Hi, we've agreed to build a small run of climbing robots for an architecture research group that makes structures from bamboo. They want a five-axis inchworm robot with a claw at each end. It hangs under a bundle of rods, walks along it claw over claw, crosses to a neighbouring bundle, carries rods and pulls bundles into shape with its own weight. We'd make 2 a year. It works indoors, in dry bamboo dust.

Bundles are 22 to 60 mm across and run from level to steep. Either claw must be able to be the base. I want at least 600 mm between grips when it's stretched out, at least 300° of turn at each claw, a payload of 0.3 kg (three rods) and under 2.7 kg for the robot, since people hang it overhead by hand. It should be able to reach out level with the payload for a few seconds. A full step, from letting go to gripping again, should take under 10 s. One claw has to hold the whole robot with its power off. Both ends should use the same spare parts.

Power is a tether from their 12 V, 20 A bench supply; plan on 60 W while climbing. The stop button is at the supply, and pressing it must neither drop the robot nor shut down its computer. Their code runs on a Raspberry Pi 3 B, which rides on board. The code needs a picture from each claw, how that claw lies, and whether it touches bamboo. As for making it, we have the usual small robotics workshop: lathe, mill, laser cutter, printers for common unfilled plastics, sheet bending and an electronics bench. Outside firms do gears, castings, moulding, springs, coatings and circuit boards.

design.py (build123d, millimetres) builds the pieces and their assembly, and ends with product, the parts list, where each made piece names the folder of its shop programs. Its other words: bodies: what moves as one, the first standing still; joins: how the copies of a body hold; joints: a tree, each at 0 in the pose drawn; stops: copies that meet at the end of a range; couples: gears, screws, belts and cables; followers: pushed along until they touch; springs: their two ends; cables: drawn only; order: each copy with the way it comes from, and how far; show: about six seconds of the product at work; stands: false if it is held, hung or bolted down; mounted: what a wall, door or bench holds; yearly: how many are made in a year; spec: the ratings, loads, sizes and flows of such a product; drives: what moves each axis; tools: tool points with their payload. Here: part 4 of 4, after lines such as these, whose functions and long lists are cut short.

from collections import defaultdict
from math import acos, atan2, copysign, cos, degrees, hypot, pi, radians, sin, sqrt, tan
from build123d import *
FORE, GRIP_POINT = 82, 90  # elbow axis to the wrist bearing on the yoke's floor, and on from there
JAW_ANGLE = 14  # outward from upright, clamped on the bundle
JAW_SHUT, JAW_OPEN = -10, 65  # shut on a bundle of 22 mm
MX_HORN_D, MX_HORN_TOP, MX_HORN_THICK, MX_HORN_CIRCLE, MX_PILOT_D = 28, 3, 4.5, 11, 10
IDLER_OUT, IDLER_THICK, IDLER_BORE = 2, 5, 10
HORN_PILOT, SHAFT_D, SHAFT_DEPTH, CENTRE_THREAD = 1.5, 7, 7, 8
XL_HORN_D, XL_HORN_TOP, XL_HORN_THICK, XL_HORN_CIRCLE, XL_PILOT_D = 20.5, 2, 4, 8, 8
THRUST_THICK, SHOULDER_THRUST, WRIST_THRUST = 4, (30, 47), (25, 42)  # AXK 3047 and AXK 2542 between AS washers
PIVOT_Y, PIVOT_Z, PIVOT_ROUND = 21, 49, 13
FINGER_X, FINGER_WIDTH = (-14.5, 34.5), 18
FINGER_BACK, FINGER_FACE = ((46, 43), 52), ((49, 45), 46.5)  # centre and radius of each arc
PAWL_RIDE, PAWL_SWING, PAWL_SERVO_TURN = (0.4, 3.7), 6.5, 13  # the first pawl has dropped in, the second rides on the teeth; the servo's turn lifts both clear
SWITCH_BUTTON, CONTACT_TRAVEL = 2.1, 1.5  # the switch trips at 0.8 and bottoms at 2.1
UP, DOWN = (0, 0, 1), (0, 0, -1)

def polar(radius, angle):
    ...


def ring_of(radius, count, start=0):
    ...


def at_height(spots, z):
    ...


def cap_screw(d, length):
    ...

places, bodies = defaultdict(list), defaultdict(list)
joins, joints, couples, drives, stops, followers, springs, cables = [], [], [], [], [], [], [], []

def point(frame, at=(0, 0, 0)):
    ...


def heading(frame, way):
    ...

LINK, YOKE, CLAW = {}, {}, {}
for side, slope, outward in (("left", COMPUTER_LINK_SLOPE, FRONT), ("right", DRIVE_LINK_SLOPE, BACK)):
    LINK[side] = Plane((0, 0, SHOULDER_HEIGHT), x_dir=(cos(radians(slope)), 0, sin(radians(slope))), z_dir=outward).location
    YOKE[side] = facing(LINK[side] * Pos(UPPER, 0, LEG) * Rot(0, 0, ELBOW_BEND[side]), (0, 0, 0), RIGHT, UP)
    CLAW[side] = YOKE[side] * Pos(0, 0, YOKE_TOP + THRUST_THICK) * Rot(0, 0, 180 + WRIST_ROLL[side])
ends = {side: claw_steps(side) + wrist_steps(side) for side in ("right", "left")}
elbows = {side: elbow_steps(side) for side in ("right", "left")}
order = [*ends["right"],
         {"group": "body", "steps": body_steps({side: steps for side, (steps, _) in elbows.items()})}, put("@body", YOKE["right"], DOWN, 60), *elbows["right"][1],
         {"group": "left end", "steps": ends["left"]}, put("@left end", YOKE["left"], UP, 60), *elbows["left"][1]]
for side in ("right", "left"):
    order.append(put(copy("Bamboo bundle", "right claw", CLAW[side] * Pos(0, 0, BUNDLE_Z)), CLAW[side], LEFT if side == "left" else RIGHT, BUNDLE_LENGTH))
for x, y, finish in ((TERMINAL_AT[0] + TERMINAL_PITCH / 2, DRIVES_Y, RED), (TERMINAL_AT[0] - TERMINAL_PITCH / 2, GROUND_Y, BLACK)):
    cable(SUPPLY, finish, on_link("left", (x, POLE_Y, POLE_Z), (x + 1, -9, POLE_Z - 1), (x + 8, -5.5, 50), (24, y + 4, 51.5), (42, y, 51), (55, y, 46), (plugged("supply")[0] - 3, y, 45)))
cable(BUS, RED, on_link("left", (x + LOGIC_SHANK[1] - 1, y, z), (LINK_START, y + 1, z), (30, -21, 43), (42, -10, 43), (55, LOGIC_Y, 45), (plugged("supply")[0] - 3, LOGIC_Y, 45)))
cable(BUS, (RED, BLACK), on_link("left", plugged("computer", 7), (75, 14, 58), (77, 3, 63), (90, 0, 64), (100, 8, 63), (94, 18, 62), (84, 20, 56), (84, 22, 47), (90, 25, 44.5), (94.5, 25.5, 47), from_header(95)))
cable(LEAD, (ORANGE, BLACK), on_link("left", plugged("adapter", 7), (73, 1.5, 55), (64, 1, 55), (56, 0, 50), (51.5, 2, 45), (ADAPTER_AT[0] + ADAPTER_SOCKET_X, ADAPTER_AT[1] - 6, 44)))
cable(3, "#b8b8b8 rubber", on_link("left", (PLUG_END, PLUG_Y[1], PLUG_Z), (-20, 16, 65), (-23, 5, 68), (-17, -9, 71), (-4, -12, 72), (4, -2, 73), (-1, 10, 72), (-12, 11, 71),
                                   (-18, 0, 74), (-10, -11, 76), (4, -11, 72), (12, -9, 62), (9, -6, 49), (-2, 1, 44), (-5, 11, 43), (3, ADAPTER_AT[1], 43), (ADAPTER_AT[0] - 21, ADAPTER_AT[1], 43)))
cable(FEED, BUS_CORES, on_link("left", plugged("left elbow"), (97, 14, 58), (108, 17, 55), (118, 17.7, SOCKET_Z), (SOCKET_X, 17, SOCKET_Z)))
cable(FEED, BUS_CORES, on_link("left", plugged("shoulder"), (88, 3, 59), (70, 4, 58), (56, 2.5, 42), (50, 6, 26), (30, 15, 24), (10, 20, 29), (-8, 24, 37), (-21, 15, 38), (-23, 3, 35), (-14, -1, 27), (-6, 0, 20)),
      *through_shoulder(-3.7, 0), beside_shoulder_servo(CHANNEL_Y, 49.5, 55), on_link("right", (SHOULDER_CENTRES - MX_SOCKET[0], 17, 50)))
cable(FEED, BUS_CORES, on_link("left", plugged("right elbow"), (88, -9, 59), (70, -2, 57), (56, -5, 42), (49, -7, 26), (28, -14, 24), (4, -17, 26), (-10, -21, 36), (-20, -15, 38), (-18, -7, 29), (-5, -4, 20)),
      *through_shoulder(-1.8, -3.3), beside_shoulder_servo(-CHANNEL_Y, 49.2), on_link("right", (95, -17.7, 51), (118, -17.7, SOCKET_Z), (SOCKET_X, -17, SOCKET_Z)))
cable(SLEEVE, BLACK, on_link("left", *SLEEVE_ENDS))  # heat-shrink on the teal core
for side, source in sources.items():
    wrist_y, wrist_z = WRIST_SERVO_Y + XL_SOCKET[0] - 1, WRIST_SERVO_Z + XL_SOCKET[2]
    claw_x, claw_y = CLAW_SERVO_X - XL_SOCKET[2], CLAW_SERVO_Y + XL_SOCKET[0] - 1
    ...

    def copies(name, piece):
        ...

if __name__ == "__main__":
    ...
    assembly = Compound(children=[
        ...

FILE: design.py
        *copies("Screw M2x8, nylon patch", cap_screw(2, 8)),  # Screw M2x8, nylon patch
        *copies("Screw M2.5x4, nylon patch", cap_screw(2.5, 4)),  # Screw M2.5x4, nylon patch
        *copies("Screw M2.5x5", cap_screw(2.5, 5)),  # Screw M2.5x5
        *copies("Screw M2.5x6", cap_screw(2.5, 6)),  # Screw M2.5x6
        *copies("Screw M2.5x8", cap_screw(2.5, 8)),  # Screw M2.5x8
        *copies("Screw M2.5x10", cap_screw(2.5, 10)),  # Screw M2.5x10
        *copies("Screw M2.5x12", cap_screw(2.5, 12)),  # Screw M2.5x12
        *copies("Screw M3x10, nylon patch", cap_screw(3, 10)),  # Screw M3x10, nylon patch
        *copies("Screw M3x12", cap_screw(3, 12)),  # Screw M3x12
        *copies("Screw M3x12, nylon patch", cap_screw(3, 12)),  # Screw M3x12, nylon patch
        *copies("Screw M3x18, nylon patch", cap_screw(3, 18)),  # Screw M3x18, nylon patch
        *copies("Screw M3x25, nylon patch", cap_screw(3, 25)),  # Screw M3x25, nylon patch
        *copies("Screw M3x30, nylon patch", cap_screw(3, 30)),  # Screw M3x30, nylon patch
        *copies("Screw M4x12, nylon patch", cap_screw(4, 12)),  # Screw M4x12, nylon patch
        *copies("Screw M4x30, nylon patch", cap_screw(4, 30)),  # Screw M4x30, nylon patch
    ])


def made(name, material="ABS", finish="#2b2b2e plastic"):
    return {name: {"folder": name.lower().replace(" ", "_"), "material": material, "finish": finish}}


def tapped(d, pitch, spots, way, depth):
    return [{"male": False, "d": d, "pitch": pitch, "from": list(spot), "to": list(Vector(spot) + Vector(way) * depth)} for spot in spots]


def horn_threads(top, thick, circle, count, d, pitch):
    return tapped(d, pitch, at_height(ring_of(circle, count), top), DOWN, thick) + tapped(3, 0.5, [(0, 0, top + HORN_PILOT)], DOWN, CENTRE_THREAD)


def pose(*angles):
    return dict(zip(("right wrist", "right elbow", "shoulder", "left elbow", "left wrist"), angles))


MX64 = "Dynamixel MX-64AT bus servo actuator 12 V, 6 N m stall at 4.1 A, 200:1 gearbox, magnetic encoder"
XL430 = "Dynamixel XL430-W250-T bus servo actuator 12 V, 1.5 N m stall at 1.4 A, 258:1 gearbox, magnetic encoder"
MICRO = "micro servo 3.7 g, 5 V, 0.07 N m, with potentiometer"
SWITCH = "sealed subminiature limit switch D2HW, 12 V 2 A, with return spring and leads"
COMPUTER = "Raspberry Pi 3 B single-board computer, 5 V 4 W"
TERMINAL = "screw terminal strip, 2 poles, 4 mm2, 24 A"
GREY, BRIGHT = "#b4b8c2 plastic", "stainless steel"

pieces = {}
for name in ("Computer link", "Drive link", "Computer lug", "Drive lug", "Cover", "Wrist yoke", "Claw housing", "Driven jaw", "Following jaw", "Lock bracket"):
    pieces |= made(name)
for name in ("Sun hub", "Pinion hub", "Pawl lifter"):  # the hubs lie on warm horns
    pieces |= made(name)
for name in ("Carrier disc", "Wrist wheel", "Wrist pinion", "Claw pinion", "Long pawl", "Short pawl", "Finger"):
    pieces |= made(name, "PETG", "#232325 plastic")
for name in ("Drive sector", "Idle sector"):
    pieces |= made(name, "PETG", "#6c6e76 plastic")
for name in ("Contact block", "Camera holder"):
    pieces |= made(name, "ABS", GREY)
for name in ("Sun gear", "Planet gear", "Shoulder pinion"):
    pieces |= made(name, "alloy steel 42CrMo4", "steel")
for name in ("Ring gear", "Shoulder wheel"):
    pieces |= made(name, "aluminium 7075-T6", "black anodised")
pieces |= made("Planet carrier", "aluminium 7075-T6", "aluminium")
pieces |= made("Ring sleeve", "acetal (POM)", "black plastic")
pieces |= made("Pawl spring", "spring steel", "steel")
pieces |= {
    "Power rail": {"folder": "power_rail", "material": "FR4"},
    "Claw board": {"folder": "claw_board", "material": "FR4"},
    "MX64 servo": {"bought": MX64, "finish": "black plastic", "grams": 127},
    "MX64 horn": {"bought": MX64, "finish": "aluminium", "grams": 8, "threads": horn_threads(MX_HORN_TOP, MX_HORN_THICK, MX_HORN_CIRCLE, 8, 2.5, 0.45)},
    "Idler disc": {"bought": "Dynamixel idler HN05-I101 with bearing", "material": "aluminium 6061-T6", "finish": "aluminium", "grams": 7, "threads": tapped(2.5, 0.45, at_height(ring_of(MX_HORN_CIRCLE, 8), 0), UP, IDLER_THICK)},
    "XL430 servo": {"bought": XL430, "material": "PA6-GF30", "finish": "#38383c plastic", "grams": 54},  # the case's plastic
    "XL430 horn": {"bought": XL430, "finish": "#38383c plastic", "grams": 3, "threads": horn_threads(XL_HORN_TOP, XL_HORN_THICK, XL_HORN_CIRCLE, 4, 2, 0.4)},
    "Pawl servo": {"bought": MICRO, "finish": "black plastic", "grams": 3.5},
    "Pawl servo horn": {"bought": MICRO, "finish": "white plastic", "grams": 0.3},
    "Computer": {"bought": COMPUTER, "material": "FR4", "finish": "green paint", "grams": 30},
    "Computer sockets": {"bought": COMPUTER, "finish": "steel", "grams": 15},
    "Header plug": {"bought": "crimp housing 2 x 20, pitch 2.54, with polarising key", "material": "PA6", "finish": "black plastic", "grams": 3},
    "Bus adapter": {"bought": "U2D2 USB to Dynamixel bus adapter, 5 V", "finish": "black plastic", "grams": 9},
    "Cable tie": {"bought": "nylon cable tie 2.5 x 100", "material": "PA6", "finish": "black plastic"},
    "Terminal strip": {"bought": TERMINAL, "material": "PA6", "finish": "white plastic", "grams": 3},
    "Terminal pole": {"bought": TERMINAL, "material": "brass C360", "finish": "brass", "grams": 2},
    "Logic socket": {"bought": "insulated panel socket for a 2 mm plug, 60 V 6 A", "material": "PA6", "finish": "black plastic", "grams": 1},
    "Camera USB plug": {"bought": "USB-A plug of the camera lead", "material": "PVC", "finish": "black plastic", "grams": 5},
    "Adapter USB plug": {"bought": "USB-A plug of the adapter lead", "material": "PVC", "finish": "#b8b8b8 plastic", "grams": 5},
    "Camera": {"bought": "ELP USB camera module 26 x 26 with M12 lens, 5 V 0.8 W", "finish": "black plastic", "grams": 9},
    "Orientation sensor": {"bought": "BNO055 IMU sensor board with address jumper, I2C, 3.3 V", "material": "FR4", "finish": "black paint", "grams": 3},
    "Contact switch": {"bought": SWITCH, "material": "PBT-GF30", "finish": "black plastic", "grams": 0.5},
    "Contact switch button": {"bought": SWITCH, "material": "PBT-GF30", "finish": "white plastic", "grams": 0.1},
    "Finger tape": {"bought": "self-adhesive rubber tape 19 x 0.3, wound on", "material": "rubber", "finish": "glossy black plastic"},
    "Pivot bearing outer ring": {"bought": "BEARING 624"},
    "Pivot bearing inner ring": {"bought": "BEARING 624"},
    "Pivot spacer": {"bought": "steel spacer 4.1 x 6.5 x 2", "material": "stainless steel 304", "finish": BRIGHT},
    "Shoulder shim": {"bought": "shim ring DIN 988 30 x 42 x 0.3", "material": "spring steel", "finish": "steel"},
    "Wrist shim": {"bought": "shim ring DIN 988 25 x 35 x 0.3", "material": "spring steel", "finish": "steel"},
    "Spring pin 2x20": {"bought": "spring pin ISO 8752 2 x 20", "material": "spring steel", "finish": "blackened steel"},
    "Spring pin 4.5x12": {"bought": "spring pin ISO 13337 4.5 x 12", "material": "spring steel", "finish": "blackened steel"},
    "Pinion bush": {"bought": "plain bearing bush iglidur GSM-1012-06", "material": "PA6-GF30", "finish": "grey plastic"},
    "Planet bush": {"bought": "plain bearing bush iglidur GSM-0304-03", "material": "PA6-GF30", "finish": "grey plastic"},
    "Planet pin": {"bought": "ISO2338 3x12"},
    "Pawl pin": {"bought": "ISO2338 4x20"},
    "Nut M2.5": {"bought": "ISO4032 M2.5"},
    "Pan screw M2.5x6": {"bought": "ISO7045 M2.5x6", "finish": "blackened steel"},
    "Pan screw M2.5x10": {"bought": "ISO7045 M2.5x10", "finish": "blackened steel"},
    "Sunk screw M2.5x8": {"bought": "ISO10642 M2.5x8", "finish": BRIGHT},
    "Slotted screw M2.5x10": {"bought": "slotted countersunk screw DIN 963 M2.5x10", "material": "stainless steel 304", "finish": BRIGHT, "threads": [{"male": True, "d": 2.5, "pitch": 0.45, "from": [0, 0, -1.5], "to": [0, 0, -10]}]},
    "Tapping screw 2.2x6": {"bought": "TAPPING 2.2x6"},
    "Tapping screw 2.6x8": {"bought": "TAPPING 2.6x8", "finish": "blackened steel"},
    "Tapping screw 2.9x16": {"bought": "TAPPING 2.9x16"},
    "Bamboo bundle": {"bought": "bundle of eight bamboo rods", "material": "bamboo", "finish": "bamboo", "prop": True},
}
for size, (bore, outside), grams in (("Shoulder", SHOULDER_THRUST, 24), ("Wrist", WRIST_THRUST, 21)):
    for part, share in (("race", 0.67), ("washer", 0.33)):
        pieces[f"{size} thrust {part}"] = {"bought": f"needle thrust bearing AXK {bore}{outside} with AS washers, {bore} x {outside} x 4", "material": "bearing steel 100Cr6", "finish": "steel", "grams": round(grams * share)}
for name, size in (("M2.5", "M2.5x4"), ("M2.5 long", "M2.5x6"), ("M3", "M3x6"), ("M4", "M4x6")):
    pieces[f"Insert {name}"] = {"bought": f"INSERT {size}"}
# Screws in turning parts are locked by a nylon patch, since liquid thread lock cracks these plastics.
pieces |= {name: {"bought": name.split(",")[0].replace("Screw", "ISO4762")} for name in places if name.startswith("Screw")}

CROOK, CROOK_ANGLE = CLAW["right"] * Pos(0, -PIVOT_Y, PIVOT_Z) * Rot(JAW_ANGLE, 0, 0) * Pos(FINGER_X[1], *FINGER_FACE[0]), 151  # where a finger meets the bundle
product = {
    "name": "Five-axis bamboo-climbing inchworm robot",
    "yearly": 2,
    "pieces": pieces,
    "bodies": dict(bodies),
    "joins": joins,
    "joints": joints,
    "stops": stops,
    "couples": couples,
    "followers": followers,
    "springs": springs,
    "drives": drives,
    "tools": [{"on": "Claw housing-2", "at": point(YOKE["left"], (0, 0, FORE + GRIP_POINT)), "payload_kg": 0.3}],
    "cables": cables,
    "order": order,
    "show": [
        {"move": {"left pawl servo": PAWL_SERVO_TURN}, "seconds": 0.2},
        {"move": {"left jaw": JAW_OPEN - JAW_ANGLE}, "seconds": 0.5},
        {"move": pose(0, 18.4, 1.4, -17, 0) | {"left contact": CONTACT_TRAVEL}, "seconds": 0.6},
        {"move": pose(40, 50, 15, -30, 80), "seconds": 1.1},
        {"move": pose(-35, 10, -45, -50, -30), "seconds": 1.3},
        {"move": pose(-8.6, -12.1, -50.7, -44.3, -7.2), "seconds": 0.7},
        {"move": pose(-8.6, -24.5, -49.5, -30.6, -7.2) | {"left contact": 0}, "seconds": 0.6},
        {"move": {"left jaw": 0}, "seconds": 0.5},
        {"move": {"left pawl servo": 0, "right pawl servo": PAWL_SERVO_TURN}, "seconds": 0.2},
        {"move": {"right jaw": JAW_OPEN - JAW_ANGLE}, "seconds": 0.5},
    ],
    "stands": False,
    "mounted": ["Bamboo bundle-1", "Bamboo bundle-2"],
    # The watts are an estimate for climbing; all servos stalled draw 18 A, which supply and power rail bear.
    # A claw bears the whole robot; on a steep bundle the body's moment presses a finger with about 60 N.
    "spec": {"grams": 2300, "volts": 12, "watts": 60, "loads": [{"on": "Claw housing-2", "newtons": 23, "way": list(DOWN)},
                                                               {"on": "Finger-2", "newtons": 60, "way": heading(CROOK, (0, *polar(1, CROOK_ANGLE))), "at": point(CROOK, (0, *polar(FINGER_FACE[1], CROOK_ANGLE)))}]},
}
